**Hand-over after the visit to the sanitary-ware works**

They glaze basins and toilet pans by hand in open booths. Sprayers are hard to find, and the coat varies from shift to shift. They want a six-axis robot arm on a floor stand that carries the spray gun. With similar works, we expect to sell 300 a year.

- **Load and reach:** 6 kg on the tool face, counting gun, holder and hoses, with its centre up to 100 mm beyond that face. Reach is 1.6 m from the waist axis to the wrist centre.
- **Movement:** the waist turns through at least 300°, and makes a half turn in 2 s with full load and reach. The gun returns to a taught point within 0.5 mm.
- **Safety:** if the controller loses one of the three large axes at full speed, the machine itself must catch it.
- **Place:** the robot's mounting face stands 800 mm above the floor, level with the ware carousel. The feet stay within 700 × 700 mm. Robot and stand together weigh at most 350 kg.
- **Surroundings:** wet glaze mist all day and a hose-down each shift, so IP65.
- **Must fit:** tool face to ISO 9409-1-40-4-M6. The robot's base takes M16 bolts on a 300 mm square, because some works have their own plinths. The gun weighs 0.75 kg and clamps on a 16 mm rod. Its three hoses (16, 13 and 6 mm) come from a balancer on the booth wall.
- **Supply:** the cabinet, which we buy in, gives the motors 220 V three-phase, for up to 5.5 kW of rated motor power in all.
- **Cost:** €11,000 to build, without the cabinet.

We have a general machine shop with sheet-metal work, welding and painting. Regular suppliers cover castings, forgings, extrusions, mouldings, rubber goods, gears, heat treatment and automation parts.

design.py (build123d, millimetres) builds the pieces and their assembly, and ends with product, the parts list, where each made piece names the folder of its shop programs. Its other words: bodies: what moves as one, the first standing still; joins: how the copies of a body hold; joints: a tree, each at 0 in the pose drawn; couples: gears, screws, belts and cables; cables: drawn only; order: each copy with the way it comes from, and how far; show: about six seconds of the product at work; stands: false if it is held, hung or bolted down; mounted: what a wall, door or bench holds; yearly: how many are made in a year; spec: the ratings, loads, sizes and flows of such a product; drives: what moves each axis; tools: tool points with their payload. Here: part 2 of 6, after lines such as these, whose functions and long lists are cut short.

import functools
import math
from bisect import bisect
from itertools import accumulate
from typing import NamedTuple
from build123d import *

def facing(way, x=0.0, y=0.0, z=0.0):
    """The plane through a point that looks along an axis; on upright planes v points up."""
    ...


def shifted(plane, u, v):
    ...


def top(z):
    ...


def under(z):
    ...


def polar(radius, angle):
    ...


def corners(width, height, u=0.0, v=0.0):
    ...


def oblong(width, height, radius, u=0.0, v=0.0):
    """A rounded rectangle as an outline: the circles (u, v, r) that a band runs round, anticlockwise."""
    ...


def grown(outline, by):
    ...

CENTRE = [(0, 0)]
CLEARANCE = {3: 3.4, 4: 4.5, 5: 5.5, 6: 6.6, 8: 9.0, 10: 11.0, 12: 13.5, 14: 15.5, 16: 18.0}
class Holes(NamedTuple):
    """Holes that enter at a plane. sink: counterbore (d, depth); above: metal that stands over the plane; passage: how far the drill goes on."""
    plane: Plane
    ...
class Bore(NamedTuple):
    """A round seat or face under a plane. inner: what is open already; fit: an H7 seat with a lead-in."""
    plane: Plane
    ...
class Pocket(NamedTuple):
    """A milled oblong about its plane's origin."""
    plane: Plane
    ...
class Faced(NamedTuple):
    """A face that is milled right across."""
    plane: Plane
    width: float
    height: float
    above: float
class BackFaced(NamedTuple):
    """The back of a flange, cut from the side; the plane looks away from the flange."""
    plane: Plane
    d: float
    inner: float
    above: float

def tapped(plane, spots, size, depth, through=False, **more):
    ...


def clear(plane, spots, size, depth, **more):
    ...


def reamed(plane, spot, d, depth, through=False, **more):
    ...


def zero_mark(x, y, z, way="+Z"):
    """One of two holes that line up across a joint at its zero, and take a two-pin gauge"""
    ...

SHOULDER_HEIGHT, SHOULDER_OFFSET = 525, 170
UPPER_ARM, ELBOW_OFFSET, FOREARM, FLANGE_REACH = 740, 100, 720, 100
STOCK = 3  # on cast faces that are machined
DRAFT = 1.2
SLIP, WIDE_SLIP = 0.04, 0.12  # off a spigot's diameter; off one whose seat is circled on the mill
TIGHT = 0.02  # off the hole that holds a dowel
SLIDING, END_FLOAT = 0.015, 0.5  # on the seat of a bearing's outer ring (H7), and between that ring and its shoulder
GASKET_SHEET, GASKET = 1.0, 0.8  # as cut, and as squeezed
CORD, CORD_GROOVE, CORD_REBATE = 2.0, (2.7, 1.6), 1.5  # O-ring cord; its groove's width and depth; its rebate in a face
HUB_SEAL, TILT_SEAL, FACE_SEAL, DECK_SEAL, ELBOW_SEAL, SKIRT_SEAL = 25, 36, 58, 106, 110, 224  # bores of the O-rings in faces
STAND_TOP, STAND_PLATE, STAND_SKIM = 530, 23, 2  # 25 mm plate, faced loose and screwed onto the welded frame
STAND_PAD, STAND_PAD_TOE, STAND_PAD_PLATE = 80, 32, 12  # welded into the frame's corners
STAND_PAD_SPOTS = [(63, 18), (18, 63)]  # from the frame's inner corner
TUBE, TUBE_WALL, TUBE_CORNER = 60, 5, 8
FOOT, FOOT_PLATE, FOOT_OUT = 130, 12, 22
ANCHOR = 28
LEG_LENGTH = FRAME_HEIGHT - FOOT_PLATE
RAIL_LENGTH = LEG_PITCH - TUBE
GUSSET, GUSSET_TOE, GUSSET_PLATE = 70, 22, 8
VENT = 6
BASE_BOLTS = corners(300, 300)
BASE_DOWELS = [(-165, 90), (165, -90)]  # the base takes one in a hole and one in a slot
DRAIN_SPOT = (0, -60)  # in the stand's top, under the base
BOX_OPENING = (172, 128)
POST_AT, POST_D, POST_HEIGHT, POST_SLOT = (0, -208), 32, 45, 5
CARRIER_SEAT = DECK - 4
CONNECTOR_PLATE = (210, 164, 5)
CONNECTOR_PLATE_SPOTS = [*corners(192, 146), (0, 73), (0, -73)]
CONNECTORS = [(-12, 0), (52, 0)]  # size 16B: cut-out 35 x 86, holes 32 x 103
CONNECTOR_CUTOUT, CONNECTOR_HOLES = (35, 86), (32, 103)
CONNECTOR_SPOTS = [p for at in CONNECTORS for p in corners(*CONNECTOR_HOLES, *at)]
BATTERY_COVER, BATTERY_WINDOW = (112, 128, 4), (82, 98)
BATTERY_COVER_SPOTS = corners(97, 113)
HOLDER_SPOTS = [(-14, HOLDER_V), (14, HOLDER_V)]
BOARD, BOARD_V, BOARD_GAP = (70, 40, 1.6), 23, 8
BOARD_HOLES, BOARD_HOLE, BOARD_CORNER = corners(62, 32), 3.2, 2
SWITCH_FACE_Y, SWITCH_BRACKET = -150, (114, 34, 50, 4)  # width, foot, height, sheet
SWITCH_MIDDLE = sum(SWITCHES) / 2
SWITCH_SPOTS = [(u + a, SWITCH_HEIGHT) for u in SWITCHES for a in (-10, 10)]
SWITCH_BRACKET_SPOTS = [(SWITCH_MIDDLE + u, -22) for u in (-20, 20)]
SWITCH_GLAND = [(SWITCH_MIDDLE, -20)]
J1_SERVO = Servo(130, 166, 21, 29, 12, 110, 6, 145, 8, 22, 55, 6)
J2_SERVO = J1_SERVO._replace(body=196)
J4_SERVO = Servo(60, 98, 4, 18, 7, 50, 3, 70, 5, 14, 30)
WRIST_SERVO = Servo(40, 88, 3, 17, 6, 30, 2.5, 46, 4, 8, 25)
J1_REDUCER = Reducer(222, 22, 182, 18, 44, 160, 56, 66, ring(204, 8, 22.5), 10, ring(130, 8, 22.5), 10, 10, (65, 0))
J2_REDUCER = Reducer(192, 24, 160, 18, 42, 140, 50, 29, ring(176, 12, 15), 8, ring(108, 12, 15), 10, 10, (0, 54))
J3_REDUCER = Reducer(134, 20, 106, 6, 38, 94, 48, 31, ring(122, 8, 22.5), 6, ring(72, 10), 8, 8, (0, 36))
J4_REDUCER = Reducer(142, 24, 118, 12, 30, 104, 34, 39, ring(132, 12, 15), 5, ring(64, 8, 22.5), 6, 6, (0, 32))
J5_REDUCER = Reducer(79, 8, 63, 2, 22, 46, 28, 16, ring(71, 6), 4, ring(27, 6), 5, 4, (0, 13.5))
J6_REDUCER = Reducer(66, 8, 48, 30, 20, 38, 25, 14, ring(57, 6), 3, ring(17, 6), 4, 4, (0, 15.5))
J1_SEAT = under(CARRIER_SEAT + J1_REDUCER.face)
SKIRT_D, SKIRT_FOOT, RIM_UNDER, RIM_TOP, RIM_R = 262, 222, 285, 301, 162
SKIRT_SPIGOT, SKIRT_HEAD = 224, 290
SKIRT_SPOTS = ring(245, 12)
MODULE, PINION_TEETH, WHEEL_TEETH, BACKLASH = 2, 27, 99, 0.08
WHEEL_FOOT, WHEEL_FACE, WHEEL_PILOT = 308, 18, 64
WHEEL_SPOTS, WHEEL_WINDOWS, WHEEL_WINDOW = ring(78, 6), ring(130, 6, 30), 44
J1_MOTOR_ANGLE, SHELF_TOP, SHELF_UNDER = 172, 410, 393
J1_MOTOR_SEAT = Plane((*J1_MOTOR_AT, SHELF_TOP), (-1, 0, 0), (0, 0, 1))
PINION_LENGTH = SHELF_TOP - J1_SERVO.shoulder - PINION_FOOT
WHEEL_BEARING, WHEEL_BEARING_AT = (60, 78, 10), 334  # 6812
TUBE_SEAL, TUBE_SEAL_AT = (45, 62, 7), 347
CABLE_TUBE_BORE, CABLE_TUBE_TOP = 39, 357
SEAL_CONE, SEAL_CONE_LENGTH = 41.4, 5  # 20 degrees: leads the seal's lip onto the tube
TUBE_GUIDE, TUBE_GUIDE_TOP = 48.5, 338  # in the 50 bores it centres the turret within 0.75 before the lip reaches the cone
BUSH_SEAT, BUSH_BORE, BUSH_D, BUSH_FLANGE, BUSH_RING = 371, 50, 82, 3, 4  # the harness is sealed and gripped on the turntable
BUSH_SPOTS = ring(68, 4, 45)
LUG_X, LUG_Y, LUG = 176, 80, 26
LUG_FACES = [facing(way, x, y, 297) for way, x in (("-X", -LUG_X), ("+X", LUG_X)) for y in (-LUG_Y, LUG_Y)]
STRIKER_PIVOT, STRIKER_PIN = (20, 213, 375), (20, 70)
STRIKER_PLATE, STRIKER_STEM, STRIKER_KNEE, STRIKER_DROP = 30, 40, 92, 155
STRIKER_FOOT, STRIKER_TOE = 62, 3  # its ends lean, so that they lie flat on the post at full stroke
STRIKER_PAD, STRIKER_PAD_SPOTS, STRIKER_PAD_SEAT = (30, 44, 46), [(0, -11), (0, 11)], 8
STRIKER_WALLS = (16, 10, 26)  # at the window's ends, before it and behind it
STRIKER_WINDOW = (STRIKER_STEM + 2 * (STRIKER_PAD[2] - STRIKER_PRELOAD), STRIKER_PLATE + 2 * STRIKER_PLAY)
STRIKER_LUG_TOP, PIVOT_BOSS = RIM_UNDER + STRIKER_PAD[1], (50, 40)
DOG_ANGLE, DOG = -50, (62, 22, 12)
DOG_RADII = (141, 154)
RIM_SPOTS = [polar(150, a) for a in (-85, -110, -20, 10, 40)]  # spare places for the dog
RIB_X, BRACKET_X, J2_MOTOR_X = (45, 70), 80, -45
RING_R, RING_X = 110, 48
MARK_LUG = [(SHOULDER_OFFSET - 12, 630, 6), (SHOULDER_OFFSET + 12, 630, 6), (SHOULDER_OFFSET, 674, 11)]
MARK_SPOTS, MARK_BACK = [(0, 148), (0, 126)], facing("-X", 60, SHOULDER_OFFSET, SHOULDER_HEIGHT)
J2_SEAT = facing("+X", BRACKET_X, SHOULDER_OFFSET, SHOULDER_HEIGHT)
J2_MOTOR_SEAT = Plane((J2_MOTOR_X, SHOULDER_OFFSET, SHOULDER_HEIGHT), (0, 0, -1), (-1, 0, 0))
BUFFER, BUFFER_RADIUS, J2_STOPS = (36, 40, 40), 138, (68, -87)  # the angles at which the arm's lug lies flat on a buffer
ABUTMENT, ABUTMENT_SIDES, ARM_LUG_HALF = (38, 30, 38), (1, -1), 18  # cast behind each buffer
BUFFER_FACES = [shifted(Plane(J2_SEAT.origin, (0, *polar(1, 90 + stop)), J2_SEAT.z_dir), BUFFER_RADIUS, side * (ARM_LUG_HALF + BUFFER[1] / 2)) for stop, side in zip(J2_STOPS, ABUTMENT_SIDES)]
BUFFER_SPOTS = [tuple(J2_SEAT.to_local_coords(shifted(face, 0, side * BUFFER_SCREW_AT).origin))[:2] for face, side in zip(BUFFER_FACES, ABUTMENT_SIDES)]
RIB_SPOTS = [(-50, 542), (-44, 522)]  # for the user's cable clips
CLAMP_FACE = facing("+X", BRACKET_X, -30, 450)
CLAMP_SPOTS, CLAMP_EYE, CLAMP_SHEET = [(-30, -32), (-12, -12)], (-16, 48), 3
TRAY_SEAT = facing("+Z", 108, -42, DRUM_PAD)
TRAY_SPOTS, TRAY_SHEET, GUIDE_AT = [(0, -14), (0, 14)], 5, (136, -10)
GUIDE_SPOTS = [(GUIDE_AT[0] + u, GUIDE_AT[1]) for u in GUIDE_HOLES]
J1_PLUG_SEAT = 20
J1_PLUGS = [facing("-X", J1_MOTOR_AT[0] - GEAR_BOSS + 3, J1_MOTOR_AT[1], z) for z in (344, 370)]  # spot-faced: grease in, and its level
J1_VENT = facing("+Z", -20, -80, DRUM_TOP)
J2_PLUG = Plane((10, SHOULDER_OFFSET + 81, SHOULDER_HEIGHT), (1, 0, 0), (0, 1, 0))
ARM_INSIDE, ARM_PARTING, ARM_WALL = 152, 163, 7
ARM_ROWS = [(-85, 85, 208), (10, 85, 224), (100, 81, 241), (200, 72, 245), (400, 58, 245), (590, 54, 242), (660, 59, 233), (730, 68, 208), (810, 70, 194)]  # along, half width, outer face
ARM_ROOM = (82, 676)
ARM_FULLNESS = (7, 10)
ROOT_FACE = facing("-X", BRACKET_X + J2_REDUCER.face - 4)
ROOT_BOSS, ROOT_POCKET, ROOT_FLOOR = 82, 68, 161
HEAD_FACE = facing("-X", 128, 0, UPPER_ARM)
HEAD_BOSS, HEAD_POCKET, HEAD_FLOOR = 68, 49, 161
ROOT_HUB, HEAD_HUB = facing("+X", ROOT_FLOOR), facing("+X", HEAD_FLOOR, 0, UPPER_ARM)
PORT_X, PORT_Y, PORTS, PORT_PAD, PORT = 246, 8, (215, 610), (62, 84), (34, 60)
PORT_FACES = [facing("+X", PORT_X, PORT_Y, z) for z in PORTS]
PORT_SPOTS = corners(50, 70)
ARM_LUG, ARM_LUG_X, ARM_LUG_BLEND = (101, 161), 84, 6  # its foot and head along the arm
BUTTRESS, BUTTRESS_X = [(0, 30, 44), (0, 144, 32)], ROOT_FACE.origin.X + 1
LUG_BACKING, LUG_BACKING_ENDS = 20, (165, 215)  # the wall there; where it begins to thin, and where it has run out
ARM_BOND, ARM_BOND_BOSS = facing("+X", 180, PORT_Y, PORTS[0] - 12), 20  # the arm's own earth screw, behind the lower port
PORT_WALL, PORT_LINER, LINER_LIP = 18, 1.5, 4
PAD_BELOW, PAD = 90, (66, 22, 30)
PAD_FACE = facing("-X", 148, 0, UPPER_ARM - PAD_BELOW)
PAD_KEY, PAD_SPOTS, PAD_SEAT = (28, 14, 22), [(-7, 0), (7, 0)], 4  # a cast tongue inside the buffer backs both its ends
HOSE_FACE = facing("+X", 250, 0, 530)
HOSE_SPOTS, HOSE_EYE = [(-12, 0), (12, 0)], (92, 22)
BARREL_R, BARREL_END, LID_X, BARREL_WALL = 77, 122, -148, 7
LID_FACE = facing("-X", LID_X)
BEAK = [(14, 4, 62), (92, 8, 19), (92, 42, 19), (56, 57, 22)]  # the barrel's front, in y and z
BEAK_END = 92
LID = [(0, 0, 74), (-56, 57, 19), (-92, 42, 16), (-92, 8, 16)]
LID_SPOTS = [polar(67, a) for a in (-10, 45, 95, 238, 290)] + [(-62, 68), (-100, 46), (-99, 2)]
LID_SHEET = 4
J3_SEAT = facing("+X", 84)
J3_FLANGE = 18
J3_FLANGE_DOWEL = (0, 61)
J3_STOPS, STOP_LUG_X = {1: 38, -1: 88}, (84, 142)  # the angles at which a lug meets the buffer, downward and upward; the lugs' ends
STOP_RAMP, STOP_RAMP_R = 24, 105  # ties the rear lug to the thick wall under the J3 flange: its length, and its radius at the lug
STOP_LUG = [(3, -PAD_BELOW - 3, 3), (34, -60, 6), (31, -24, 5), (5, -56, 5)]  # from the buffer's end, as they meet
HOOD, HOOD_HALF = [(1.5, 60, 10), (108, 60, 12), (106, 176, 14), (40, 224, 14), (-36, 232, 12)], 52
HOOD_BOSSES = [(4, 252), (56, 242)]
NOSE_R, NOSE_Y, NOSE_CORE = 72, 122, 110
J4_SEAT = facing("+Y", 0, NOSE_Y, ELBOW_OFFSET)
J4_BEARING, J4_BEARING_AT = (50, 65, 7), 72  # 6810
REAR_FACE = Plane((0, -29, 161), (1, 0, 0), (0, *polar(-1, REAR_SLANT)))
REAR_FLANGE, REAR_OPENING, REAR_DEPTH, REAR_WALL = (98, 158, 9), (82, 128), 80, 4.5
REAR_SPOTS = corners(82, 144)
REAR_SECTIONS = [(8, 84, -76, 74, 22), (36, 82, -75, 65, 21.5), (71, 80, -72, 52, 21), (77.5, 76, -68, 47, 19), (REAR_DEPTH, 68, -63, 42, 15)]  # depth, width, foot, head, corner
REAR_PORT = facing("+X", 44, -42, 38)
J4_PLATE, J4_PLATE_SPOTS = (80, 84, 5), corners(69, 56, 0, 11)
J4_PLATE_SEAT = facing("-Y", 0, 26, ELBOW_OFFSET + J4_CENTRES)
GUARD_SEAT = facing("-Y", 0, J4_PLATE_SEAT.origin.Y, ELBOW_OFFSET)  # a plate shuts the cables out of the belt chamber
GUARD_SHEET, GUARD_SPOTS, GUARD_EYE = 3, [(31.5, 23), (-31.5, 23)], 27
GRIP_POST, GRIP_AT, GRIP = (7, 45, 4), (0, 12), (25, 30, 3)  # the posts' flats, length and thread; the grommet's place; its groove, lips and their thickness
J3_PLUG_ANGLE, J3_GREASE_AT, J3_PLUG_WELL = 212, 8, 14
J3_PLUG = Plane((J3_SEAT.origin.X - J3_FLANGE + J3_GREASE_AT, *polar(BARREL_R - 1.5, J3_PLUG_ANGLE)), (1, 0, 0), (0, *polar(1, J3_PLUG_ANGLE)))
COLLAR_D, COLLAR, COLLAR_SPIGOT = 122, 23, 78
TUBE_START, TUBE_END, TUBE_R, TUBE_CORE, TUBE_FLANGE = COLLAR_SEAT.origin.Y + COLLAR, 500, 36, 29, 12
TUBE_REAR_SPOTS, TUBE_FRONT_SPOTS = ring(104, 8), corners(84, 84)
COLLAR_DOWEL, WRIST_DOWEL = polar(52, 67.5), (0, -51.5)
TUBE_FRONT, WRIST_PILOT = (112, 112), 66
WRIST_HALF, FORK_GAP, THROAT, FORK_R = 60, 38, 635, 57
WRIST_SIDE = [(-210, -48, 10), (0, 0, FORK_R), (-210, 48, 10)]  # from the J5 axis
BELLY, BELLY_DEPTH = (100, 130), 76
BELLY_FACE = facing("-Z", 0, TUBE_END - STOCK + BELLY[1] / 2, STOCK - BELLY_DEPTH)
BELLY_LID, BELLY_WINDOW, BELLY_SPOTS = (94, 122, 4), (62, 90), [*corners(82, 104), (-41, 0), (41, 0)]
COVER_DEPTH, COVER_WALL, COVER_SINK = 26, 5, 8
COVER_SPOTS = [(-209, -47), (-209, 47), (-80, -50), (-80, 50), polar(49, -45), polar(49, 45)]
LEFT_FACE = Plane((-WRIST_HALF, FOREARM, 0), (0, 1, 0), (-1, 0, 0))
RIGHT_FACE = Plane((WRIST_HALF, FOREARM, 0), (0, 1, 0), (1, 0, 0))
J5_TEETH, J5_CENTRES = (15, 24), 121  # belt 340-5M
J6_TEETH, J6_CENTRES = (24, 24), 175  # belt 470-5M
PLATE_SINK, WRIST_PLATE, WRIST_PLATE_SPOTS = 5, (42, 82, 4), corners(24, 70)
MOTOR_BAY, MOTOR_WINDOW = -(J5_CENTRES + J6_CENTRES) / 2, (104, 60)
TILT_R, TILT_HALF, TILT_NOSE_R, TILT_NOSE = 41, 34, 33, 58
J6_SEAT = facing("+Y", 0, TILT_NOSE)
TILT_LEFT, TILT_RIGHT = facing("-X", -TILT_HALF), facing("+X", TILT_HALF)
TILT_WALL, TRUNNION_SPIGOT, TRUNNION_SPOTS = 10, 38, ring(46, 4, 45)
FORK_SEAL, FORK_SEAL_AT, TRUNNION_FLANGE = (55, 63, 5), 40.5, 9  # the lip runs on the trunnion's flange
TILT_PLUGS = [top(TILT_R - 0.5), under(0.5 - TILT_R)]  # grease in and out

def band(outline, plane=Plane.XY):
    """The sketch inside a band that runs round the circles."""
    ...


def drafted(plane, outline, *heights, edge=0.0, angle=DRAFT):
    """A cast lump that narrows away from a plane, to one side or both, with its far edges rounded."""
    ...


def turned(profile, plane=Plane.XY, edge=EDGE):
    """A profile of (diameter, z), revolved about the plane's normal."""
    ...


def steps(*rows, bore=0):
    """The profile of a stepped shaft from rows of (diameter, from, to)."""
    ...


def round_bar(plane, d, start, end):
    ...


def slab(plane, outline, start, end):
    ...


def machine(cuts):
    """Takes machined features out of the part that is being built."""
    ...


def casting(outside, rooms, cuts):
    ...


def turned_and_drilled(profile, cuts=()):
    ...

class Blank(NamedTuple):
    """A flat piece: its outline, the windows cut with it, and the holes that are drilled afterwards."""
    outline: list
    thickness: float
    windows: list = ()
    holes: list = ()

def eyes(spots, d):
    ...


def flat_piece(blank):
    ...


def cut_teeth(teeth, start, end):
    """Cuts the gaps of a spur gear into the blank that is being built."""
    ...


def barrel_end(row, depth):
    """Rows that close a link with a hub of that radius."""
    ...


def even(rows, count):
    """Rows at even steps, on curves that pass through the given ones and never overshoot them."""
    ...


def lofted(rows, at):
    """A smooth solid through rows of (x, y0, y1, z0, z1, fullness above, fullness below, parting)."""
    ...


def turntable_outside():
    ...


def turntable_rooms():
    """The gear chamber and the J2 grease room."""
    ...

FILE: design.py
TURNTABLE_CUTS = [
    Faced(under(RIM_UNDER), 2 * LUG_X + 10, 2 * RIM_R + 4, STOCK + 0.5),
    Faced(facing("-Z", *STRIKER_PIVOT[:2], RIM_UNDER), STRIKER_WINDOW[0] + 2 * STRIKER_WALLS[0] + 4, 110, STOCK + 0.5),
    Pocket(facing("-Z", *STRIKER_PIVOT[:2], RIM_UNDER), *STRIKER_WINDOW, 7.5, STRIKER_LUG_TOP - RIM_UNDER + 1),
    Pocket(facing("-Z", 0, -RIM_R - 11, RIM_UNDER), 60, 24, 10.5, RIM_TOP - RIM_UNDER + 1),  # the gate's stub
    Bore(under(RIM_UNDER), SKIRT_SEAL + 2 * CORD_GROOVE[0], CORD_REBATE, inner=210),
    Bore(under(RIM_UNDER + CORD_REBATE), SKIRT_SPIGOT, 18 - CORD_REBATE, inner=210, fit=True),
    Bore(under(WHEEL_BEARING_AT - 1), 104, 0, STOCK + 0.5, inner=52),
    Bore(under(WHEEL_BEARING_AT - 1), WHEEL_BEARING[1] + SLIDING, WHEEL_BEARING[2] + 1 + END_FLOAT, inner=40, fit=True),
    Bore(under(WHEEL_BEARING_AT + WHEEL_BEARING[2]), 71, 3, inner=40),
    Bore(under(TUBE_SEAL_AT), TUBE_SEAL[1], TUBE_SEAL[2], inner=40, fit=True),
    Bore(under(TUBE_SEAL_AT + TUBE_SEAL[2]), BUSH_BORE, BUSH_SEAT - TUBE_SEAL_AT - TUBE_SEAL[2] + 1, inner=40),
    tapped(under(RIM_UNDER), SKIRT_SPOTS[:6] + SKIRT_SPOTS[7:], 8, 18),
    tapped(under(RIM_UNDER), [(u, -v) for u, v in RIM_SPOTS], 8, RIM_TOP - RIM_UNDER, True),
    tapped(under(RIM_UNDER), [polar(r, -DOG_ANGLE) for r in DOG_RADII], 6, RIM_TOP - RIM_UNDER, True),
    Bore(J1_MOTOR_SEAT, 192, 0, STOCK + 0.5, inner=74),
    Bore(J1_MOTOR_SEAT, J1_SERVO.spigot, J1_SERVO.pilot + 1, inner=74, fit=True),
    tapped(J1_MOTOR_SEAT, J1_SERVO.spots, 8, SHELF_TOP - SHELF_UNDER + 1, True),
    Pocket(TRAY_SEAT, 27, 52, 5.5, 0, STOCK + 0.5),
    tapped(TRAY_SEAT, TRAY_SPOTS, 6, 12),
    Bore(J2_SEAT, 2 * RING_R + 6, 0, STOCK + 0.5, inner=148),
    *[Pocket(shifted(face, 0, -6 * side), 66, BUFFER[1] + 12, 10.5, 0, ABUTMENT[2] + 1) for face, side in zip(BUFFER_FACES, ABUTMENT_SIDES)],
    Pocket(shifted(J2_SEAT, 0, 134), 50, 70, 10.5, 0, STOCK + 0.5),
    Pocket(shifted(CLAMP_FACE, -21, -22), 52, 52, 10.5, 0, STOCK + 0.5),
    Bore(J2_SEAT, J2_REDUCER.pilot, J2_REDUCER.back + 2, inner=148, fit=True),
    tapped(J2_SEAT, J2_REDUCER.case_spots + BUFFER_SPOTS, 8, 18),
    tapped(J2_SEAT, MARK_SPOTS, 8, 22.5, True),
    tapped(CLAMP_FACE, CLAMP_SPOTS, 6, 12),
    Faced(J2_MOTOR_SEAT, 140, 140, STOCK + 0.5),
    Bore(MARK_BACK, 16, 0, 2.5, spots=MARK_SPOTS),
    Bore(J2_MOTOR_SEAT, J2_SERVO.spigot, J2_SERVO.pilot + 1, inner=92, fit=True),
    tapped(J2_MOTOR_SEAT, J2_SERVO.spots, 8, 21, True),
    *[cut for face in LUG_FACES for cut in (Pocket(face, 36, 36, 10.5, 0, 2.5), tapped(face, CENTRE, 10, 20))],  # for transport brackets
    *[cut for face in J1_PLUGS for cut in (Bore(face, J1_PLUG_SEAT, 0, 3), tapped(face, CENTRE, 8, 13, True))],
    tapped(J1_VENT, CENTRE, 8, 12.5, True, above=0.5),
]
TURNTABLE_HOLES = [
    tapped(J2_PLUG, CENTRE, 8, 16, True, above=6),
    tapped(top(BUSH_SEAT), BUSH_SPOTS, 5, 11),
    reamed(facing("+Y", *STRIKER_PIVOT).offset(-STRIKER_WINDOW[1] / 2), (0, 0), STRIKER_PIN[0] - TIGHT, PIVOT_BOSS[1], True),
    tapped(facing("-X", RIB_X[0]), RIB_SPOTS, 6, 9),
    zero_mark(BRACKET_X - 9, SHOULDER_OFFSET, MARK_LUG[2][1] + MARK_LUG[2][2]),
]


def make_turntable():
    return casting(turntable_outside(), turntable_rooms(), TURNTABLE_CUTS + TURNTABLE_HOLES)


ARM_PLANE = Plane((0, 0, 0), (0, 0, 1), (1, 0, 0))


@functools.cache
def arm_rows():
    rows = [(z, -half, half, ARM_INSIDE, outer, *ARM_FULLNESS, ARM_PARTING) for z, half, outer in ARM_ROWS]
    return even(barrel_end(rows[0], rows[0][2]) + rows[1:-1] + barrel_end(rows[-1], -rows[-1][2])[::-1], 48)


def arm_lug():
    """The J2 stop lug, blended into its buttress."""
    face, (foot, head) = facing("-X", BUTTRESS_X), ARM_LUG
    with BuildPart() as lug:
        add(drafted(face, BUTTRESS, BUTTRESS_X - ARM_INSIDE - 3, angle=-12))
        add(drafted(face, oblong(2 * ARM_LUG_HALF + 0.3, head - foot, 5, 0, (foot + head) / 2), BUTTRESS_X - ARM_LUG_X, edge=2))
        shoulder = next(f for f in lug.faces() if abs(f.center().X - BUTTRESS_X) < 1e-3)
        fillet(shoulder.inner_wires()[0].edges(), ARM_LUG_BLEND)
    return lug.part


@functools.cache
def arm_outside():
    inward, outward = facing("-X", ARM_PARTING), facing("+X", PORT_X - 46)
    reach = lambda x: ARM_PARTING - x + STOCK
    with BuildPart() as part:
        add(lofted(arm_rows(), ARM_PLANE))
        add(drafted(inward, [(0, 0, ROOT_BOSS - 2)], reach(ROOT_FACE.origin.X), angle=2))
        add(drafted(inward, [(0, UPPER_ARM, HEAD_BOSS - 2)], reach(HEAD_FACE.origin.X), angle=2))
        add(arm_lug())
        add(drafted(inward, oblong(PAD[0] + 6, PAD[1] + 8, 6, 0, PAD_FACE.origin.Z), reach(PAD_FACE.origin.X), angle=3))
        add(drafted(PAD_FACE.offset(-0.5), oblong(PAD[0] + 6, PAD[1] + 8, 6), -6, angle=-60))
        add(drafted(PAD_FACE, oblong(PAD_KEY[0] + 2 * STOCK, PAD_KEY[1] + 2 * STOCK, 3), PAD_KEY[2] + STOCK))
        for z in PORTS:
            add(drafted(outward, oblong(PORT_PAD[0] + 5, PORT_PAD[1] + 5, 11, PORT_Y, z), 46 + STOCK, angle=3))
        add(drafted(HOSE_FACE.offset(-16), oblong(46, 24, 10), 16 + STOCK, angle=3))
        for z, radius, floor in ((0, ROOT_POCKET, ROOT_FLOOR), (UPPER_ARM, HEAD_POCKET, HEAD_FLOOR)):
            add(drafted(facing("+X", PORT_X), [(0, z, radius + 3)], floor + STOCK - PORT_X, edge=2, angle=2), mode=Mode.SUBTRACT)
    return part.part


@functools.cache
def arm_rooms():
    """The cable way and its two ports; it leaves metal behind the stop lug, the seats and the earth screw."""
    rows = [(z, y0 + ARM_WALL, y1 - ARM_WALL, x0 + ARM_WALL, x1 - ARM_WALL, above, below, mid + ARM_WALL) for z, y0, y1, x0, x1, above, below, mid in arm_rows()]
    rows = [r for r in rows if ARM_ROOM[0] < r[0] < ARM_ROOM[1]]
    with BuildPart() as core:
        add(lofted(rows, ARM_PLANE))
        with BuildSketch(Plane.XZ):
            thick, run_out = LUG_BACKING_ENDS
            Polygon((ARM_INSIDE, ARM_ROOM[0]), (ARM_INSIDE + LUG_BACKING, ARM_ROOM[0]), (ARM_INSIDE + LUG_BACKING, thick), (ARM_INSIDE + ARM_WALL - 1, run_out), (ARM_INSIDE, run_out), align=None)
        extrude(amount=ROOT_BOSS, both=True, mode=Mode.SUBTRACT)
        add(drafted(ARM_BOND.offset(STOCK), [(0, 0, ARM_BOND_BOSS / 2)], ARM_INSIDE - ARM_BOND.origin.X, angle=-3), mode=Mode.SUBTRACT)
        add(slab(PAD_FACE, oblong(130, 40, 4, 0, 6), -18, 0), mode=Mode.SUBTRACT)
        add(slab(HOSE_FACE, oblong(44, 20, 8), -20, 0), mode=Mode.SUBTRACT)
        for face in PORT_FACES:
            add(slab(face, oblong(PORT_PAD[0] - 2, PORT_PAD[1] - 2, 8), -PORT_WALL, 0), mode=Mode.SUBTRACT)
            add(slab(face, oblong(*PORT, 12), -30, 8))
    return [core.part]


ARM_CUTS = [
    Bore(ROOT_FACE, 2 * ROOT_BOSS + 2, 0, STOCK + 0.5),
    Bore(ROOT_FACE, J2_REDUCER.output, 4, fit=True),
    clear(ROOT_FACE.offset(-4), J2_REDUCER.output_spots, 10, ROOT_FLOOR + STOCK - ROOT_FACE.origin.X - 4),
    Bore(ROOT_FACE.offset(-4), HUB_SEAL + 2 * CORD, CORD_REBATE),
    reamed(ROOT_FACE.offset(-4), J2_REDUCER.pin_spot, J2_REDUCER.pin, J2_REDUCER.pin + 1),
    Bore(HEAD_FACE, 2 * HEAD_BOSS + 2, 0, STOCK + 0.5),
    Bore(HEAD_FACE, J3_REDUCER.output, 4, fit=True),
    clear(HEAD_FACE.offset(-4), J3_REDUCER.output_spots, 8, HEAD_FLOOR + STOCK - HEAD_FACE.origin.X - 4),
    Bore(HEAD_FACE.offset(-4), HUB_SEAL + 2 * CORD, CORD_REBATE),
    reamed(HEAD_FACE.offset(-4), J3_REDUCER.pin_spot, J3_REDUCER.pin, J3_REDUCER.pin + 1),
    Pocket(facing("-X", ARM_INSIDE - 1, 0, -93.5), 60, 24, 10.5, 36),  # the gate's stub
    Pocket(PAD_FACE.offset(PAD_KEY[2]), PAD_KEY[0] + 16, PAD_KEY[1] + 16, 7.5, 0, STOCK + 0.5),
    *[Pocket(shifted(PAD_FACE, side * (PAD_KEY[0] / 2 + 16), 0), 32, PAD[1] + 22, 7.5, 0, PAD_KEY[2] + 0.5) for side in (-1, 1)],
    *[Pocket(shifted(PAD_FACE, 0, side * (PAD_KEY[1] / 2 + 8)), PAD_KEY[0] + 32, 16, 7.5, 0, PAD_KEY[2] + 0.5) for side in (-1, 1)],
    tapped(PAD_FACE.offset(PAD_KEY[2]), PAD_SPOTS, 5, 10),
    Bore(ROOT_HUB, 2 * ROOT_POCKET - 6, 0, STOCK + 0.5),
    Bore(HEAD_HUB, 2 * HEAD_POCKET - 6, 0, STOCK + 0.5),
    *[tapped(hub, CENTRE, 12, hub.origin.X - face.origin.X - 4 - CORD_REBATE, True) for hub, face in ((ROOT_HUB, ROOT_FACE), (HEAD_HUB, HEAD_FACE))],  # old grease out, a key in to the draw screws
    *[cut for face in PORT_FACES for cut in (Faced(face, PORT_PAD[0] + 6, PORT_PAD[1] + 6, STOCK + 0.5), tapped(face, PORT_SPOTS, 5, 10))],
    Faced(HOSE_FACE, 50, 26, STOCK + 0.5),
    tapped(HOSE_FACE, HOSE_SPOTS, 6, 13),
    Bore(ARM_BOND, ARM_BOND_BOSS + 10, 0, STOCK + 0.5),
]
ARM_HOLES = [tapped(ARM_BOND, CENTRE, 6, 11), zero_mark(ARM_LUG_X + 10, 0, ARM_LUG[1] - 0.5), zero_mark(HEAD_FACE.origin.X + 10, 0, UPPER_ARM + HEAD_BOSS - 3)]


def make_upper_arm():
    return casting(arm_outside(), arm_rooms(), ARM_CUTS + ARM_HOLES)


def stop_lug(side):
    """The outline of the lug that ends J3's travel: 1 downward, -1 upward."""
    met = [Vector(side * (PAD[0] / 2 + u), v).rotate(Axis.Z, side * J3_STOPS[side]) for u, v, r in STOP_LUG]
    return [(p.X, p.Y, circle[2]) for p, circle in zip(met, STOP_LUG)][::side]


@functools.cache
def elbow_outside():
    middle, lug_root = facing("+X"), facing("+X", STOP_LUG_X[0])
    with BuildPart() as ramp:
        add(drafted(lug_root, stop_lug(-1), -STOP_RAMP))
        add(turned([(0, -STOP_RAMP), (2 * (BARREL_R - 2), -STOP_RAMP), (2 * STOP_RAMP_R, 0), (0, 0)], lug_root, 0), mode=Mode.INTERSECT)
    with BuildPart() as nose:
        add(turned([(0, 60), (96, 60), (2 * NOSE_R, 100), (2 * NOSE_R, NOSE_Y + 8), (0, NOSE_Y + 8)], facing("+Y", z=ELBOW_OFFSET), 0))
        add(drafted(middle, oblong(200, 200, 5, NOSE_Y + STOCK + 1 - 100, ELBOW_OFFSET), 80, -80), mode=Mode.INTERSECT)
    with BuildPart() as part:
        add(drafted(middle, [(0, 0, BARREL_R)], BARREL_END + STOCK, LID_X - STOCK))
        add(drafted(middle, BEAK, BEAK_END, LID_X - STOCK + 0.5))
        for side in (-1, 1):
            add(drafted(lug_root, stop_lug(side), STOP_LUG_X[1] - STOP_LUG_X[0], edge=1.5))
        add(ramp.part)
        add(drafted(lug_root, stop_lug(1), -STOP_LUG_X[0], angle=-DRAFT))  # a rib from the parting carries the front lug
        add(drafted(middle, [(*polar(70, -42), 8), (*polar(80, -42), 6)], BARREL_END - 10))
        add(drafted(middle, HOOD, HOOD_HALF, -HOOD_HALF, edge=5))
        for y, z in HOOD_BOSSES:
            add(drafted(middle, oblong(20, 40, 4, y, z - 20), HOOD_HALF - 6, 6 - HOOD_HALF))
        add(nose.part)
    return part.part


@functools.cache
def elbow_rooms():
    """The J3 motor's room, the belt chamber and the J4 room."""
    middle, j4 = facing("+X"), facing("+Y", z=ELBOW_OFFSET)
    inside, rim, seat = BARREL_R - BARREL_WALL - 1, LID_X + 16, J4_PLATE_SEAT.origin.Y
    with BuildPart() as core:
        add(turned([(0, LID_X - 8), (120, LID_X - 8), (120, rim), (2 * inside - 3, rim + 6), (2 * inside, 0), (2 * inside - 2, 38), (102, 44), (102, BARREL_END + 8), (0, BARREL_END + 8)], middle, 0))
        add(slab(middle, [(30, 10, 40), (84, 14, 10), (84, 36, 10), (52, 50, 10)], LID_X - 8, -HOOD_HALF - 14))
        add(slab(middle, [(30, 6, 46), (88, 10, 12)], -HOOD_HALF - 16, 38))
        add(slab(REAR_FACE, oblong(*REAR_OPENING, 12), -14, 10))
        add(slab(middle, [(seat - STOCK - 5, 108, 5), (seat - STOCK - 5, 217, 5), (-25, 217, 5), (0, 108, 5)], -43, 43))
        add(slab(middle, oblong(seat, 57, 5, seat / 2 + 2, 83.5), -36, 36))
        add(slab(middle, [(-10, 105, 5), (8, 96, 5), (8, 112, 5)], -28, 28))
        add(slab(facing("-Y"), oblong(54, 172, 14, 0, 130), -54, -11))
        add(turned([(0, 8), (66, 8), (66, 58), (52, 62), (52, 83), (80, 86), (NOSE_CORE, 104), (NOSE_CORE, NOSE_Y + 10), (0, NOSE_Y + 10)], j4, 0))
        add(slab(middle, [(52, 150, 6), (76, 150, 6), (92, 170, 6), (52, 196, 6)], -HOOD_HALF + 8, HOOD_HALF - 8))
        add(slab(middle, oblong(24, 40, 6, 46, 174), -27, 27))
    return [core.part]


ELBOW_CUTS = [
    Faced(facing("-X", LID_X, 18, 2), 194, 164, STOCK + 0.5),
    tapped(LID_FACE, LID_SPOTS, 4, 9),
    Bore(facing("+X", BARREL_END), 2 * BARREL_R + 2, 0, STOP_LUG_X[1] - BARREL_END + 0.5, inner=98),
    Bore(facing("+X", BARREL_END), J3_REDUCER.flange + 2, BARREL_END - J3_SEAT.origin.X, inner=98),
    Bore(J3_SEAT, J3_REDUCER.flange, J3_FLANGE, inner=98, fit=True),
    Bore(J3_SEAT.offset(-J3_FLANGE), ELBOW_SEAL, 27, inner=98),
    Bore(J3_SEAT.offset(-J3_FLANGE), ELBOW_SEAL + 2 * CORD, CORD_REBATE, inner=ELBOW_SEAL),
    Bore(J4_SEAT, 2 * NOSE_R + 4, 0, STOCK + 1.5, inner=NOSE_CORE - 4),
    Bore(J4_SEAT, J4_REDUCER.pilot, J4_REDUCER.back + 2, inner=NOSE_CORE - 4, fit=True),
    Bore(facing("+Y", 0, 81, ELBOW_OFFSET), 74, 0, 5, inner=48),
    Bore(facing("+Y", 0, 81, ELBOW_OFFSET), J4_BEARING[1] + SLIDING, 81 - J4_BEARING_AT + END_FLOAT, inner=48, fit=True),
    Bore(facing("+Y", 0, J4_BEARING_AT, ELBOW_OFFSET), 59, 13, inner=48),
    tapped(J4_SEAT, J4_REDUCER.case_spots, J4_REDUCER.case_screw, 12.5),
    Pocket(shifted(REAR_FACE, 0, 5), 2 * HOOD_HALF + 22, REAR_FLANGE[1] + 14, 10.5, 0, 4),
    tapped(REAR_FACE, REAR_SPOTS, 4, 9.5),
    Pocket(shifted(J4_PLATE_SEAT, 0, -2.5), J4_PLATE[0] + 1, 115, 7.5, 0, 4),  # seats the motor plate and the guard
    *[tapped(facing("+Z", 0, y, z), [(-32, 0), (32, 0)], 6, 10) for y, z in HOOD_BOSSES],  # for the user's valves
]
ELBOW_HOLES = [
    tapped(J3_SEAT.offset(-J3_FLANGE), J3_REDUCER.case_spots, 6, 14),
    reamed(J3_SEAT.offset(-J3_FLANGE), J3_FLANGE_DOWEL, 5, 7),
    tapped(J4_PLATE_SEAT, J4_PLATE_SPOTS, 4, 10),
    tapped(GUARD_SEAT, GUARD_SPOTS, GRIP_POST[2], 10),
    Holes(J3_PLUG, CENTRE, J3_PLUG_WELL, 10, above=0.5),
    zero_mark(BARREL_END - 10, 0, BARREL_R - 2.5),
    zero_mark(NOSE_R, NOSE_Y - 7, ELBOW_OFFSET, "+X"),
]


def make_elbow_housing():
    return casting(elbow_outside(), elbow_rooms(), ELBOW_CUTS + ELBOW_HOLES)


def rear_shell(wall):
    rows = [(-STOCK - 1, *REAR_SECTIONS[0][1:])] * bool(wall) + REAR_SECTIONS
    with BuildPart() as shell:
        loft([band(oblong(width - 2 * wall + (z < 0), head - foot - 2 * wall + (z < 0), r - wall + (z < 0) / 2, 0, (head + foot) / 2), top(z - wall * (z > 60)))
              for z, width, foot, head, r in rows], ruled=True)
    return shell.part


@functools.cache
def rear_cover_outside():
    width, height, thick = REAR_FLANGE
    with BuildPart() as part:
        add(drafted(top(-STOCK), oblong(width, height, 9), thick + STOCK, angle=2))
        add(rear_shell(0))
        add(drafted(top(0), oblong(16, 48, 5, REAR_PORT.origin.X - 4, REAR_PORT.origin.Y), 63, edge=2))
    return part.part


REAR_COVER_CUTS = [
    Faced(under(0), REAR_FLANGE[0] + 4, REAR_FLANGE[1] + 4, STOCK + 0.5),
    clear(top(REAR_FLANGE[2]), REAR_SPOTS, 4, REAR_FLANGE[2], sink=(8, 2)),
    Pocket(REAR_PORT, 62, 52, 10.5, 0, 4.5),
    tapped(REAR_PORT, CENTRE, 32, 10, True, pitch=1.5),
]


def make_rear_cover():
    return casting(rear_cover_outside(), [rear_shell(REAR_WALL)], REAR_COVER_CUTS)


@functools.cache
def forearm_outside():
    start, end = TUBE_START, TUBE_END
    with BuildPart() as rear:
        add(round_bar(facing("+Y"), COLLAR_D, start - 8, start + 20))
        add(drafted(top(0), oblong(200, TUBE_FLANGE + 2 * STOCK + 2, 3, 0, start + TUBE_FLANGE / 2), 70, -70), mode=Mode.INTERSECT)
    with BuildPart() as front:
        add(slab(facing("+Y"), oblong(TUBE_FRONT[0] + 8, TUBE_FRONT[1], 16), end - 20, end + 8))
        add(drafted(top(0), oblong(TUBE_FRONT[0] + 2, TUBE_FLANGE + 2 * STOCK + 2, 3, 0, end - TUBE_FLANGE / 2), 70, -70), mode=Mode.INTERSECT)
    with BuildPart() as part:
        with BuildSketch(Plane.XY) as side:
            Polygon((0, start + 4), (45, start + 4), (44, start + 24), (TUBE_R + 1, start + 64), (TUBE_R, end - 58), (47, end - 20), (49, end - 4), (0, end - 4), align=None)
            fillet([v for v in side.vertices() if 0 < v.X < TUBE_R + 2], 120)
        revolve(axis=Axis.Y)
        add(rear.part)
        add(front.part)
    return part.part


@functools.cache
def forearm_rooms():
    """Wall."""
    start, end, bore = TUBE_START, TUBE_END, 2 * TUBE_CORE
    return [turned([(0, start - 8), (bore + 14, start - 8), (bore + 14, start + 22), (bore, start + 64), (bore, end + 8), (0, end + 8)], facing("+Y"), 0)]


FOREARM_CUTS = [
    Bore(facing("-Y", 0, TUBE_START), COLLAR_D + 4, 0, STOCK + 1.5, inner=68),
    Bore(facing("-Y", 0, TUBE_START), COLLAR_SPIGOT, 5, inner=68, fit=True),
    clear(facing("-Y", 0, TUBE_START), TUBE_REAR_SPOTS, 6, TUBE_FLANGE + STOCK + 1),
    reamed(facing("-Y", 0, TUBE_START), (-COLLAR_DOWEL[0], COLLAR_DOWEL[1]), 6, 7),
    BackFaced(facing("+Y", 0, TUBE_START + TUBE_FLANGE), COLLAR_D + 4, 92, 6),
    Faced(facing("+Y", 0, TUBE_END), TUBE_FRONT[0] + 6, TUBE_FRONT[1] + 4, STOCK + 1.5),
    Bore(facing("+Y", 0, TUBE_END), WRIST_PILOT, 6, inner=54, fit=True),
    clear(facing("+Y", 0, TUBE_END), TUBE_FRONT_SPOTS, 6, TUBE_FLANGE + STOCK + 1),
    reamed(facing("+Y", 0, TUBE_END), WRIST_DOWEL, 5, TUBE_FLANGE + STOCK + 1, True),
    BackFaced(facing("-Y", 0, TUBE_END - TUBE_FLANGE), 156, 100, 6),
]


def make_forearm_tube():
    return casting(forearm_outside(), forearm_rooms(), FOREARM_CUTS)

@functools.cache
def wrist_outside():
    rear, side = TUBE_END - STOCK - 1, facing("+X", 0, FOREARM)
    with BuildPart() as part:
        add(slab(side, [(u - 8 * (u < 0), v, r) for u, v, r in WRIST_SIDE], -70, 70))
        add(drafted(top(0), oblong(2 * (WRIST_HALF + STOCK + 1), 320, 4, 0, rear + 160), 70, -70), mode=Mode.INTERSECT)
        add(drafted(top(-40), oblong(*BELLY, 10, 0, BELLY_FACE.origin.Y), 40 - BELLY_DEPTH, edge=2.5, angle=2))
        for z in (70, -70):
            add(drafted(top(z), oblong(2 * FORK_GAP + 5, 200, 14, 0, THROAT - 2.5 + 100), -z, angle=2), mode=Mode.SUBTRACT)
    return part.part


@functools.cache
def wrist_rooms():
    """The motor bay."""
    bay = facing("+X", 0, FOREARM + MOTOR_BAY)
    with BuildPart() as core:
        add(drafted(bay, oblong(MOTOR_WINDOW[0] + 4, 94, 10), 42, -42, edge=4))
        add(drafted(bay, oblong(MOTOR_WINDOW[0], 50, 10, -6, 37 - BELLY_DEPTH), 37, -37, edge=4))
        add(slab(bay, oblong(*MOTOR_WINDOW, 8), -WRIST_HALF - 8, WRIST_HALF + 8))
        add(round_bar(facing("+Y"), 2 * TUBE_CORE, TUBE_END - 8, TUBE_END + 30))
    return [core.part]


def wrist_side_cuts(face, centres, seat_to):
    return [Faced(shifted(face, -84, 0), 288, 120, STOCK + 1.5),
            Pocket(shifted(face, MOTOR_BAY, 0), 108, 86, 4.5, PLATE_SINK),
            Bore(face, J5_REDUCER.flange + 1, J5_REDUCER.thick),
            Bore(face.offset(-J5_REDUCER.thick), J5_REDUCER.pilot, WRIST_HALF - J5_REDUCER.thick - seat_to, fit=True),
            tapped(face.offset(-J5_REDUCER.thick), J5_REDUCER.case_spots, 4, 14.5, True),
            tapped(face.offset(-PLATE_SINK), [(u - centres, v) for u, v in WRIST_PLATE_SPOTS], 4, 8),
            tapped(face, COVER_SPOTS, 4, 9)]


WRIST_REAR = facing("-Y", 0, TUBE_END)
WRIST_CUTS = [
    *wrist_side_cuts(LEFT_FACE, J5_CENTRES, FORK_GAP - 1),
    *wrist_side_cuts(RIGHT_FACE, J6_CENTRES, FORK_SEAL_AT),
    Bore(RIGHT_FACE.offset(FORK_SEAL_AT - WRIST_HALF), FORK_SEAL[0] + 3, FORK_SEAL_AT - FORK_GAP + 1),
    Faced(shifted(WRIST_REAR, 0, -9), 132, 142, STOCK + 1.5),
    Bore(WRIST_REAR, WRIST_PILOT, 6, inner=54, fit=True),
    tapped(WRIST_REAR, TUBE_FRONT_SPOTS, 6, 13),
    reamed(WRIST_REAR, WRIST_DOWEL, 5 - TIGHT, 6),
    Faced(BELLY_FACE, BELLY[0] + 4, BELLY[1] + 4, STOCK + 0.5),
    Pocket(BELLY_FACE, *BELLY_WINDOW, 10.5, 12),
    tapped(BELLY_FACE, BELLY_SPOTS, 4, 8.5),
]
WRIST_HOLES = [zero_mark(-FORK_GAP - 10, FOREARM, FORK_R)]


def make_wrist_housing():
    return casting(wrist_outside(), wrist_rooms(), WRIST_CUTS + WRIST_HOLES)


@functools.cache
def wrist_cover_outside():
    return drafted(top(-STOCK), WRIST_SIDE, COVER_DEPTH + STOCK, edge=6, angle=2)


@functools.cache
def wrist_cover_rooms():
    with BuildPart() as hollow:
        add(drafted(top(-STOCK - 1), grown(WRIST_SIDE, -COVER_WALL + 0.5), COVER_DEPTH - 4 + STOCK + 1, edge=3, angle=2))
        for spot in COVER_SPOTS:
            add(drafted(top(COVER_DEPTH), [(*spot, 8)], -COVER_DEPTH - STOCK - 2, angle=2), mode=Mode.SUBTRACT)
    return [hollow.part]


WRIST_COVER_CUTS = [
    Faced(facing("-Z", -82), 284, 120, STOCK + 0.5),
    clear(top(COVER_DEPTH), COVER_SPOTS, 4, COVER_DEPTH, sink=(7.5, COVER_SINK)),
]


def make_wrist_cover():
    return casting(wrist_cover_outside(), wrist_cover_rooms(), WRIST_COVER_CUTS)


@functools.cache
def tilt_outside():
    with BuildPart() as part:
        add(round_bar(facing("+X"), 2 * TILT_R, -45, 45))
        add(round_bar(facing("+Y"), 2 * TILT_NOSE_R, 0, 70))
        add(drafted(top(0), oblong(2 * (TILT_HALF + STOCK), 120, 3, 0, TILT_NOSE + STOCK - 60), 50, -50), mode=Mode.INTERSECT)
    return part.part


@functools.cache
def tilt_rooms():
    """The gear room."""
    with BuildPart() as core:
        add(round_bar(facing("+X"), 30, -TILT_HALF + 16, TILT_HALF + 8))
        add(round_bar(facing("+Y"), 28, 0, TILT_NOSE + 8))
    return [core.part]


TILT_CUTS = [
    Faced(TILT_RIGHT, 2 * TILT_R + 4, 2 * TILT_R + 4, STOCK + 0.5),
    Bore(TILT_RIGHT, TRUNNION_SPIGOT, 2 * TILT_HALF - 2 - TILT_WALL, fit=True),
    tapped(TILT_RIGHT, TRUNNION_SPOTS, 4, 9),
    Faced(TILT_LEFT, 2 * TILT_R + 4, 2 * TILT_R + 4, STOCK + 0.5),
    Bore(TILT_LEFT, J5_REDUCER.output, 2, fit=True),
    clear(TILT_LEFT.offset(-2), J5_REDUCER.output_spots, J5_REDUCER.output_screw, TILT_WALL),
    reamed(TILT_LEFT.offset(-2), J5_REDUCER.pin_spot, J5_REDUCER.pin, TILT_WALL, True),
    Faced(J6_SEAT, 2 * TILT_NOSE_R + 4, 2 * TILT_NOSE_R + 4, STOCK + 0.5),
    Bore(J6_SEAT, J6_REDUCER.pilot, J6_REDUCER.back + 1, inner=24, fit=True),
    Bore(J6_SEAT.offset(-J6_REDUCER.back - 1), 32, 16, inner=24),
    tapped(J6_SEAT, J6_REDUCER.case_spots, 3, 8),
]
TILT_HOLES = [
    *[tapped(face, CENTRE, 6, 10, above=0.5, passage=TILT_R - TRUNNION_SPIGOT / 2 + 1) for face in TILT_PLUGS],
    zero_mark(10 - TILT_HALF, 0, TILT_R),
    zero_mark(0, TILT_NOSE - 10, TILT_NOSE_R),
]


def make_tilt_body():
    return casting(tilt_outside(), tilt_rooms(), TILT_CUTS + TILT_HOLES)


# ================================================================ stand

def tube_section(length):
    with BuildPart() as part:
        with BuildSketch():
            RectangleRounded(TUBE, TUBE, TUBE_CORNER)
            RectangleRounded(TUBE - 2 * TUBE_WALL, TUBE - 2 * TUBE_WALL, TUBE_CORNER - TUBE_WALL, mode=Mode.SUBTRACT)
        extrude(amount=length)
    return part.part


def make_stand_leg():
    return tube_section(LEG_LENGTH)


RAIL_CUTS = [Holes(facing("-Y", 0, -TUBE / 2, RAIL_LENGTH / 2), CENTRE, VENT, TUBE_WALL)]


def make_stand_rail():
    with BuildPart() as part:
        add(tube_section(RAIL_LENGTH))
        machine(RAIL_CUTS)
    return part.part


def corner_plate(leg, toe):
    return [(1, 1, 1), (leg - 1, 1, 1), (leg - 3, toe, 3), (toe, leg - 3, 3), (1, leg - 1, 1)]


STAND_TOP_SPOTS = [p for u, v in STAND_PAD_SPOTS for p in corners(RAIL_LENGTH - 2 * u, RAIL_LENGTH - 2 * v)]
STAND_TOP_BLANK = Blank(oblong(STAND_TOP, STAND_TOP, 4), STAND_PLATE,
                        holes=[tapped(top(STAND_PLATE), BASE_BOLTS, 16, STAND_PLATE, True), Holes(top(STAND_PLATE), BASE_DOWELS, 10 - TIGHT, STAND_PLATE, "reamed"),
                               tapped(top(STAND_PLATE), [DRAIN_SPOT], 12, STAND_PLATE, True, pitch=1.5), tapped(under(0), STAND_TOP_SPOTS, 10, 13.5)])
FOOT_BLANK = Blank(oblong(FOOT, FOOT, 10), FOOT_PLATE, eyes([(FOOT / 2 - ANCHOR + 4,) * 2], 18) + eyes([(-FOOT_OUT, -FOOT_OUT)], 14))
GUSSET_BLANK = Blank(corner_plate(GUSSET, GUSSET_TOE), GUSSET_PLATE)
STAND_PAD_BLANK = Blank(corner_plate(STAND_PAD, STAND_PAD_TOE), STAND_PAD_PLATE, eyes(STAND_PAD_SPOTS, 12))


def make_stand_top():
    return flat_piece(STAND_TOP_BLANK)


def make_stand_foot():
    return flat_piece(FOOT_BLANK)


def make_stand_gusset():
    return flat_piece(GUSSET_BLANK)


def make_stand_pad():
    return flat_piece(STAND_PAD_BLANK)


# ================================================================ covers, plates and gaskets

def gasket(outline, opening, spots, size):
    return Blank(outline, GASKET_SHEET, [opening, *eyes(spots, size + 0.5)])


CONNECTOR_BLANK = Blank(oblong(*CONNECTOR_PLATE[:2], 5), CONNECTOR_PLATE[2],
                        [*[oblong(*CONNECTOR_CUTOUT, 3, *at) for at in CONNECTORS], *eyes(CONNECTOR_PLATE_SPOTS, CLEARANCE[6])],
                        [tapped(top(CONNECTOR_PLATE[2]), CONNECTOR_SPOTS, 4, CONNECTOR_PLATE[2], True)])
CONNECTOR_GASKET = gasket(CONNECTOR_BLANK.outline, oblong(*BOX_OPENING, 14), CONNECTOR_PLATE_SPOTS, 6)
BATTERY_BLANK = Blank(oblong(*BATTERY_COVER[:2], 5), BATTERY_COVER[2], eyes(BATTERY_COVER_SPOTS, CLEARANCE[5]) + eyes(HOLDER_SPOTS, CLEARANCE[4]))
BATTERY_GASKET = gasket(BATTERY_BLANK.outline, oblong(*BATTERY_WINDOW, 10.5), BATTERY_COVER_SPOTS, 5)
LID_BLANK = Blank(LID, LID_SHEET, eyes(LID_SPOTS, CLEARANCE[4]))
LID_GASKET = gasket(LID, grown(LID, -13), LID_SPOTS, 4)
REAR_GASKET = gasket(oblong(*REAR_FLANGE[:2], 9), oblong(REAR_OPENING[0] - 4, REAR_OPENING[1] + 6, 17), REAR_SPOTS, 4)
WRIST_GASKET = gasket(WRIST_SIDE, [(-196, -36, 6), (0, 0, 40.5), (-196, 36, 6)], COVER_SPOTS, 4)
BELLY_BLANK = Blank(oblong(*BELLY_LID[:2], 8), BELLY_LID[2], eyes(BELLY_SPOTS, CLEARANCE[4]))
BELLY_GASKET = gasket(BELLY_BLANK.outline, oblong(*BELLY_WINDOW, 10.5), BELLY_SPOTS, 4)
BUSH_RING_BLANK = Blank([(0, 0, BUSH_D / 2)], BUSH_RING, eyes(CENTRE, BUSH_BORE - 4) + eyes(BUSH_SPOTS, CLEARANCE[5]))
TRAY_BLANK = Blank([(-4, -17, 8), (GUIDE_AT[0] + 22, GUIDE_AT[1] - 14, 8), (GUIDE_AT[0] + 22, GUIDE_AT[1] + 40, 8), (-4, 17, 8)], TRAY_SHEET,
                   eyes(TRAY_SPOTS + GUIDE_SPOTS, CLEARANCE[6]))
GROMMET = (34, 42, 48)  # bore that lets the hoses slide, groove, lips
CLAMP_BLANK = Blank([(*CLAMP_SPOTS[0], 10), (*CLAMP_SPOTS[1], 10), (*CLAMP_EYE, 27)], CLAMP_SHEET, eyes(CLAMP_SPOTS, CLEARANCE[6]) + eyes([CLAMP_EYE], GROMMET[1]))
HOSE_BLANK = Blank([(-48, -9, 5), (12, -9, 5), (*HOSE_EYE, 28), (-48, 9, 5)], CLAMP_SHEET, eyes(HOSE_SPOTS, CLEARANCE[6]) + eyes([HOSE_EYE], GROMMET[1]))
DOG_BLANK = Blank(oblong(*DOG[:2], 3, DOG_RADII[0] - 8 + DOG[0] / 2 - DOG_RADII[0]), DOG[2],
                  holes=[clear(top(DOG[2]), [(r - DOG_RADII[0], 0) for r in DOG_RADII], 6, DOG[2], sink=(11, 6))])
GUARD_EARS, GUARD_HOLES = [(*spot, 5) for spot in GUARD_SPOTS], eyes(GUARD_SPOTS, CLEARANCE[GRIP_POST[2]])
GUARD_BLANK = Blank([(-14, -30, 10), (14, -30, 10), *GUARD_EARS], GUARD_SHEET, GUARD_HOLES + eyes(CENTRE, GUARD_EYE))
GRIP_BLANK = Blank([(*GRIP_AT, GRIP[1] / 2 + 2), GUARD_EARS[0], (*GRIP_AT, GRIP[1] / 2 + 2), GUARD_EARS[1]], GUARD_SHEET, GUARD_HOLES + eyes([GRIP_AT], GRIP[0]))


def motor_plate(size, servo, outline_at, spots, way):
    """A plate whose slots let the motor slide 2 mm either way to tension its belt."""
    slots = [[(u - 2 * way[0], v - 2 * way[1], 2.25), (u + 2 * way[0], v + 2 * way[1], 2.25)] for u, v in spots]
    return Blank(oblong(*size[:2], 4, *outline_at), size[2], [*slots, [(0, 0, servo.spigot / 2 + 0.15)]], [tapped(top(size[2]), servo.spots, servo.screw, size[2], True)])


J4_PLATE_BLANK = motor_plate(J4_PLATE, J4_SERVO, (0, 9), J4_PLATE_SPOTS, (0, 1))
WRIST_PLATE_BLANK = motor_plate(WRIST_PLATE, WRIST_SERVO, (0, 0), WRIST_PLATE_SPOTS, (1, 0))


def make_connector_plate():
    return flat_piece(CONNECTOR_BLANK)


def make_connector_gasket():
    return flat_piece(CONNECTOR_GASKET)


def make_battery_cover():
    return flat_piece(BATTERY_BLANK)


def make_battery_gasket():
    return flat_piece(BATTERY_GASKET)


def make_battery_board():
    return flat_piece(Blank(oblong(*BOARD[:2], BOARD_CORNER), BOARD[2], eyes(BOARD_HOLES, BOARD_HOLE)))


def make_elbow_lid():
    return flat_piece(LID_BLANK)


def make_lid_gasket():
    return flat_piece(LID_GASKET)


def make_rear_gasket():
    return flat_piece(REAR_GASKET)


def make_wrist_gasket():
    return flat_piece(WRIST_GASKET)


def make_belly_lid():
    return flat_piece(BELLY_BLANK)


def make_belly_gasket():
    return flat_piece(BELLY_GASKET)


def make_bush_ring():
    return flat_piece(BUSH_RING_BLANK)


def make_cable_tray():
    return flat_piece(TRAY_BLANK)


def make_clamp_plate():
    return flat_piece(CLAMP_BLANK)


def make_hose_plate():
    return flat_piece(HOSE_BLANK)


def make_switch_dog():
    return flat_piece(DOG_BLANK)


def make_j4_motor_plate():
    return flat_piece(J4_PLATE_BLANK)


def make_pulley_guard():
    return flat_piece(GUARD_BLANK)


def make_grip_plate():
    return flat_piece(GRIP_BLANK)


def make_wrist_motor_plate():
    return flat_piece(WRIST_PLATE_BLANK)


BEND_RADIUS = 4
GLAND_HOLE = 19


def make_switch_bracket():
    width, foot, height, sheet = SWITCH_BRACKET
    with BuildPart() as part:
        with BuildSketch(facing("+X", SWITCH_MIDDLE)) as section_:
            Polygon((-foot, 0), (sheet, 0), (sheet, height), (0, height), (0, sheet), (-foot, sheet), align=None)
        extrude(amount=width / 2, both=True)
        along = part.edges().filter_by(Axis.X)
        fillet([e for e in along if abs(e.center().Y - sheet) + abs(e.center().Z) < 0.01], BEND_RADIUS + sheet)
        fillet([e for e in part.edges().filter_by(Axis.X) if abs(e.center().Y) + abs(e.center().Z - sheet) < 0.01], BEND_RADIUS)
        machine([clear(top(sheet), SWITCH_BRACKET_SPOTS, 6, sheet), Holes(top(sheet), SWITCH_GLAND, GLAND_HOLE, sheet), *SWITCH_BRACKET_CUTS])
    return part.part


SWITCH_BRACKET_CUTS = [tapped(facing("-Y"), SWITCH_SPOTS, 4, SWITCH_BRACKET[3], True)]
POST_CUTS = [clear(top(POST_HEIGHT), CENTRE, 14, POST_HEIGHT)]


def make_stop_post():
    with BuildPart() as part:
        with BuildSketch():
            RegularPolygon(POST_D / 2, 6, major_radius=False)
        extrude(amount=POST_HEIGHT)
        machine(POST_CUTS)
    return part.part


def striker_outline():
    """About its pin: head, stem, and a foot on the turntable's middle plane, whose sole is arched to clear the box's blocks."""
    half, sole = STRIKER_STEM / 2, STRIKER_TOE - STRIKER_DROP
    left, right = (side * (STRIKER_FOOT / 2 - STRIKER_TOE) - STRIKER_PIVOT[0] for side in (-1, 1))
    return [(0, 0, half), (-half - 25, -STRIKER_KNEE, -25), (left + 4, sole + 12, STRIKER_TOE), (left, sole, STRIKER_TOE), (-STRIKER_PIVOT[0], sole - 60, -60),
            (right, sole, STRIKER_TOE), (right + 7, sole + 21, -10), (0, -STRIKER_KNEE, half)]


STRIKER_SIDES = [Plane((side * STRIKER_STEM / 2, RIM_UNDER + STRIKER_PAD[1] / 2 - STRIKER_PIVOT[2], STRIKER_PLATE / 2), (0, 0, 1), (side, 0, 0)) for side in (1, -1)]
STRIKER_BLANK = Blank(striker_outline(), STRIKER_PLATE, holes=[Holes(top(STRIKER_PLATE), CENTRE, STRIKER_PIN[0] + 0.5, STRIKER_PLATE),
                                                               tapped(STRIKER_SIDES[0], STRIKER_PAD_SPOTS, 5, 10), tapped(STRIKER_SIDES[1], STRIKER_PAD_SPOTS, 5, 10)])


def make_striker():
    return flat_piece(STRIKER_BLANK)


# ================================================================ turned pieces: profiles of (diameter, z)

TUBE_TOP, GUIDE_TOP = CABLE_TUBE_TOP - CARRIER_SEAT, TUBE_GUIDE_TOP - CARRIER_SEAT
CABLE_TUBE = [*steps((46.06, -18, -6), (54, -6, 0), (TUBE_GUIDE, 0, GUIDE_TOP), (TUBE_SEAL[0], GUIDE_TOP + SEAL_CONE_LENGTH, TUBE_TOP - SEAL_CONE_LENGTH), bore=CABLE_TUBE_BORE)[:-1],
              (SEAL_CONE, TUBE_TOP), (CABLE_TUBE_BORE, TUBE_TOP)]


def make_cable_tube():
    return turned_and_drilled(CABLE_TUBE)


SKIRT_SEAT = J1_SEAT.origin.Z - SKIRT_FOOT
SKIRT_RIM, SKIRT_TOP = RIM_UNDER - SKIRT_FOOT, SKIRT_HEAD - SKIRT_FOOT
SKIRT = [(227, 0), (SKIRT_D, 0), (SKIRT_D, SKIRT_RIM), (SKIRT_SPIGOT - WIDE_SLIP, SKIRT_RIM), (SKIRT_SPIGOT - WIDE_SLIP, SKIRT_TOP),
         (J1_REDUCER.pilot, SKIRT_TOP), (J1_REDUCER.pilot, SKIRT_SEAT), (227, SKIRT_SEAT)]
SKIRT_BOLTS = SKIRT_SPOTS[:6] + SKIRT_SPOTS[7:]
SKIRT_CUTS = [clear(top(SKIRT_TOP), J1_REDUCER.case_spots, 10, SKIRT_TOP - SKIRT_SEAT), clear(under(0), SKIRT_BOLTS, 8, SKIRT_RIM, sink=(14, 9))]


def make_skirt_ring():
    return turned_and_drilled(SKIRT, SKIRT_CUTS)


WHEEL_SHOULDER = WHEEL_BEARING_AT - WHEEL_FOOT
WHEEL_SEAT, WHEEL_TOP = WHEEL_BEARING[0] + 0.01, WHEEL_SHOULDER + WHEEL_BEARING[2]
WHEEL = [(WHEEL_PILOT, 0), *steps((MODULE * (WHEEL_TEETH + 2), 0, WHEEL_FACE), (65.5, WHEEL_FACE, WHEEL_SHOULDER),
                                  (WHEEL_SEAT, WHEEL_SHOULDER, WHEEL_TOP), bore=50)[1:], (50, 4), (WHEEL_PILOT, 4)]
WHEEL_CUTS = [clear(top(WHEEL_FACE), WHEEL_SPOTS, 5, WHEEL_FACE, sink=(10, 6)), Holes(top(WHEEL_FACE), WHEEL_WINDOWS, WHEEL_WINDOW, WHEEL_FACE)]


def make_centre_gear():
    with BuildPart() as part:
        add(turned(WHEEL))
        cut_teeth(WHEEL_TEETH, 0, WHEEL_FACE)
        machine(WHEEL_CUTS)
    return part.part


PINION_FACE = WHEEL_FACE + 4
PINION = steps((MODULE * (PINION_TEETH + 2), 0, PINION_FACE), (40, PINION_FACE, PINION_LENGTH), bore=J1_SERVO.shaft)
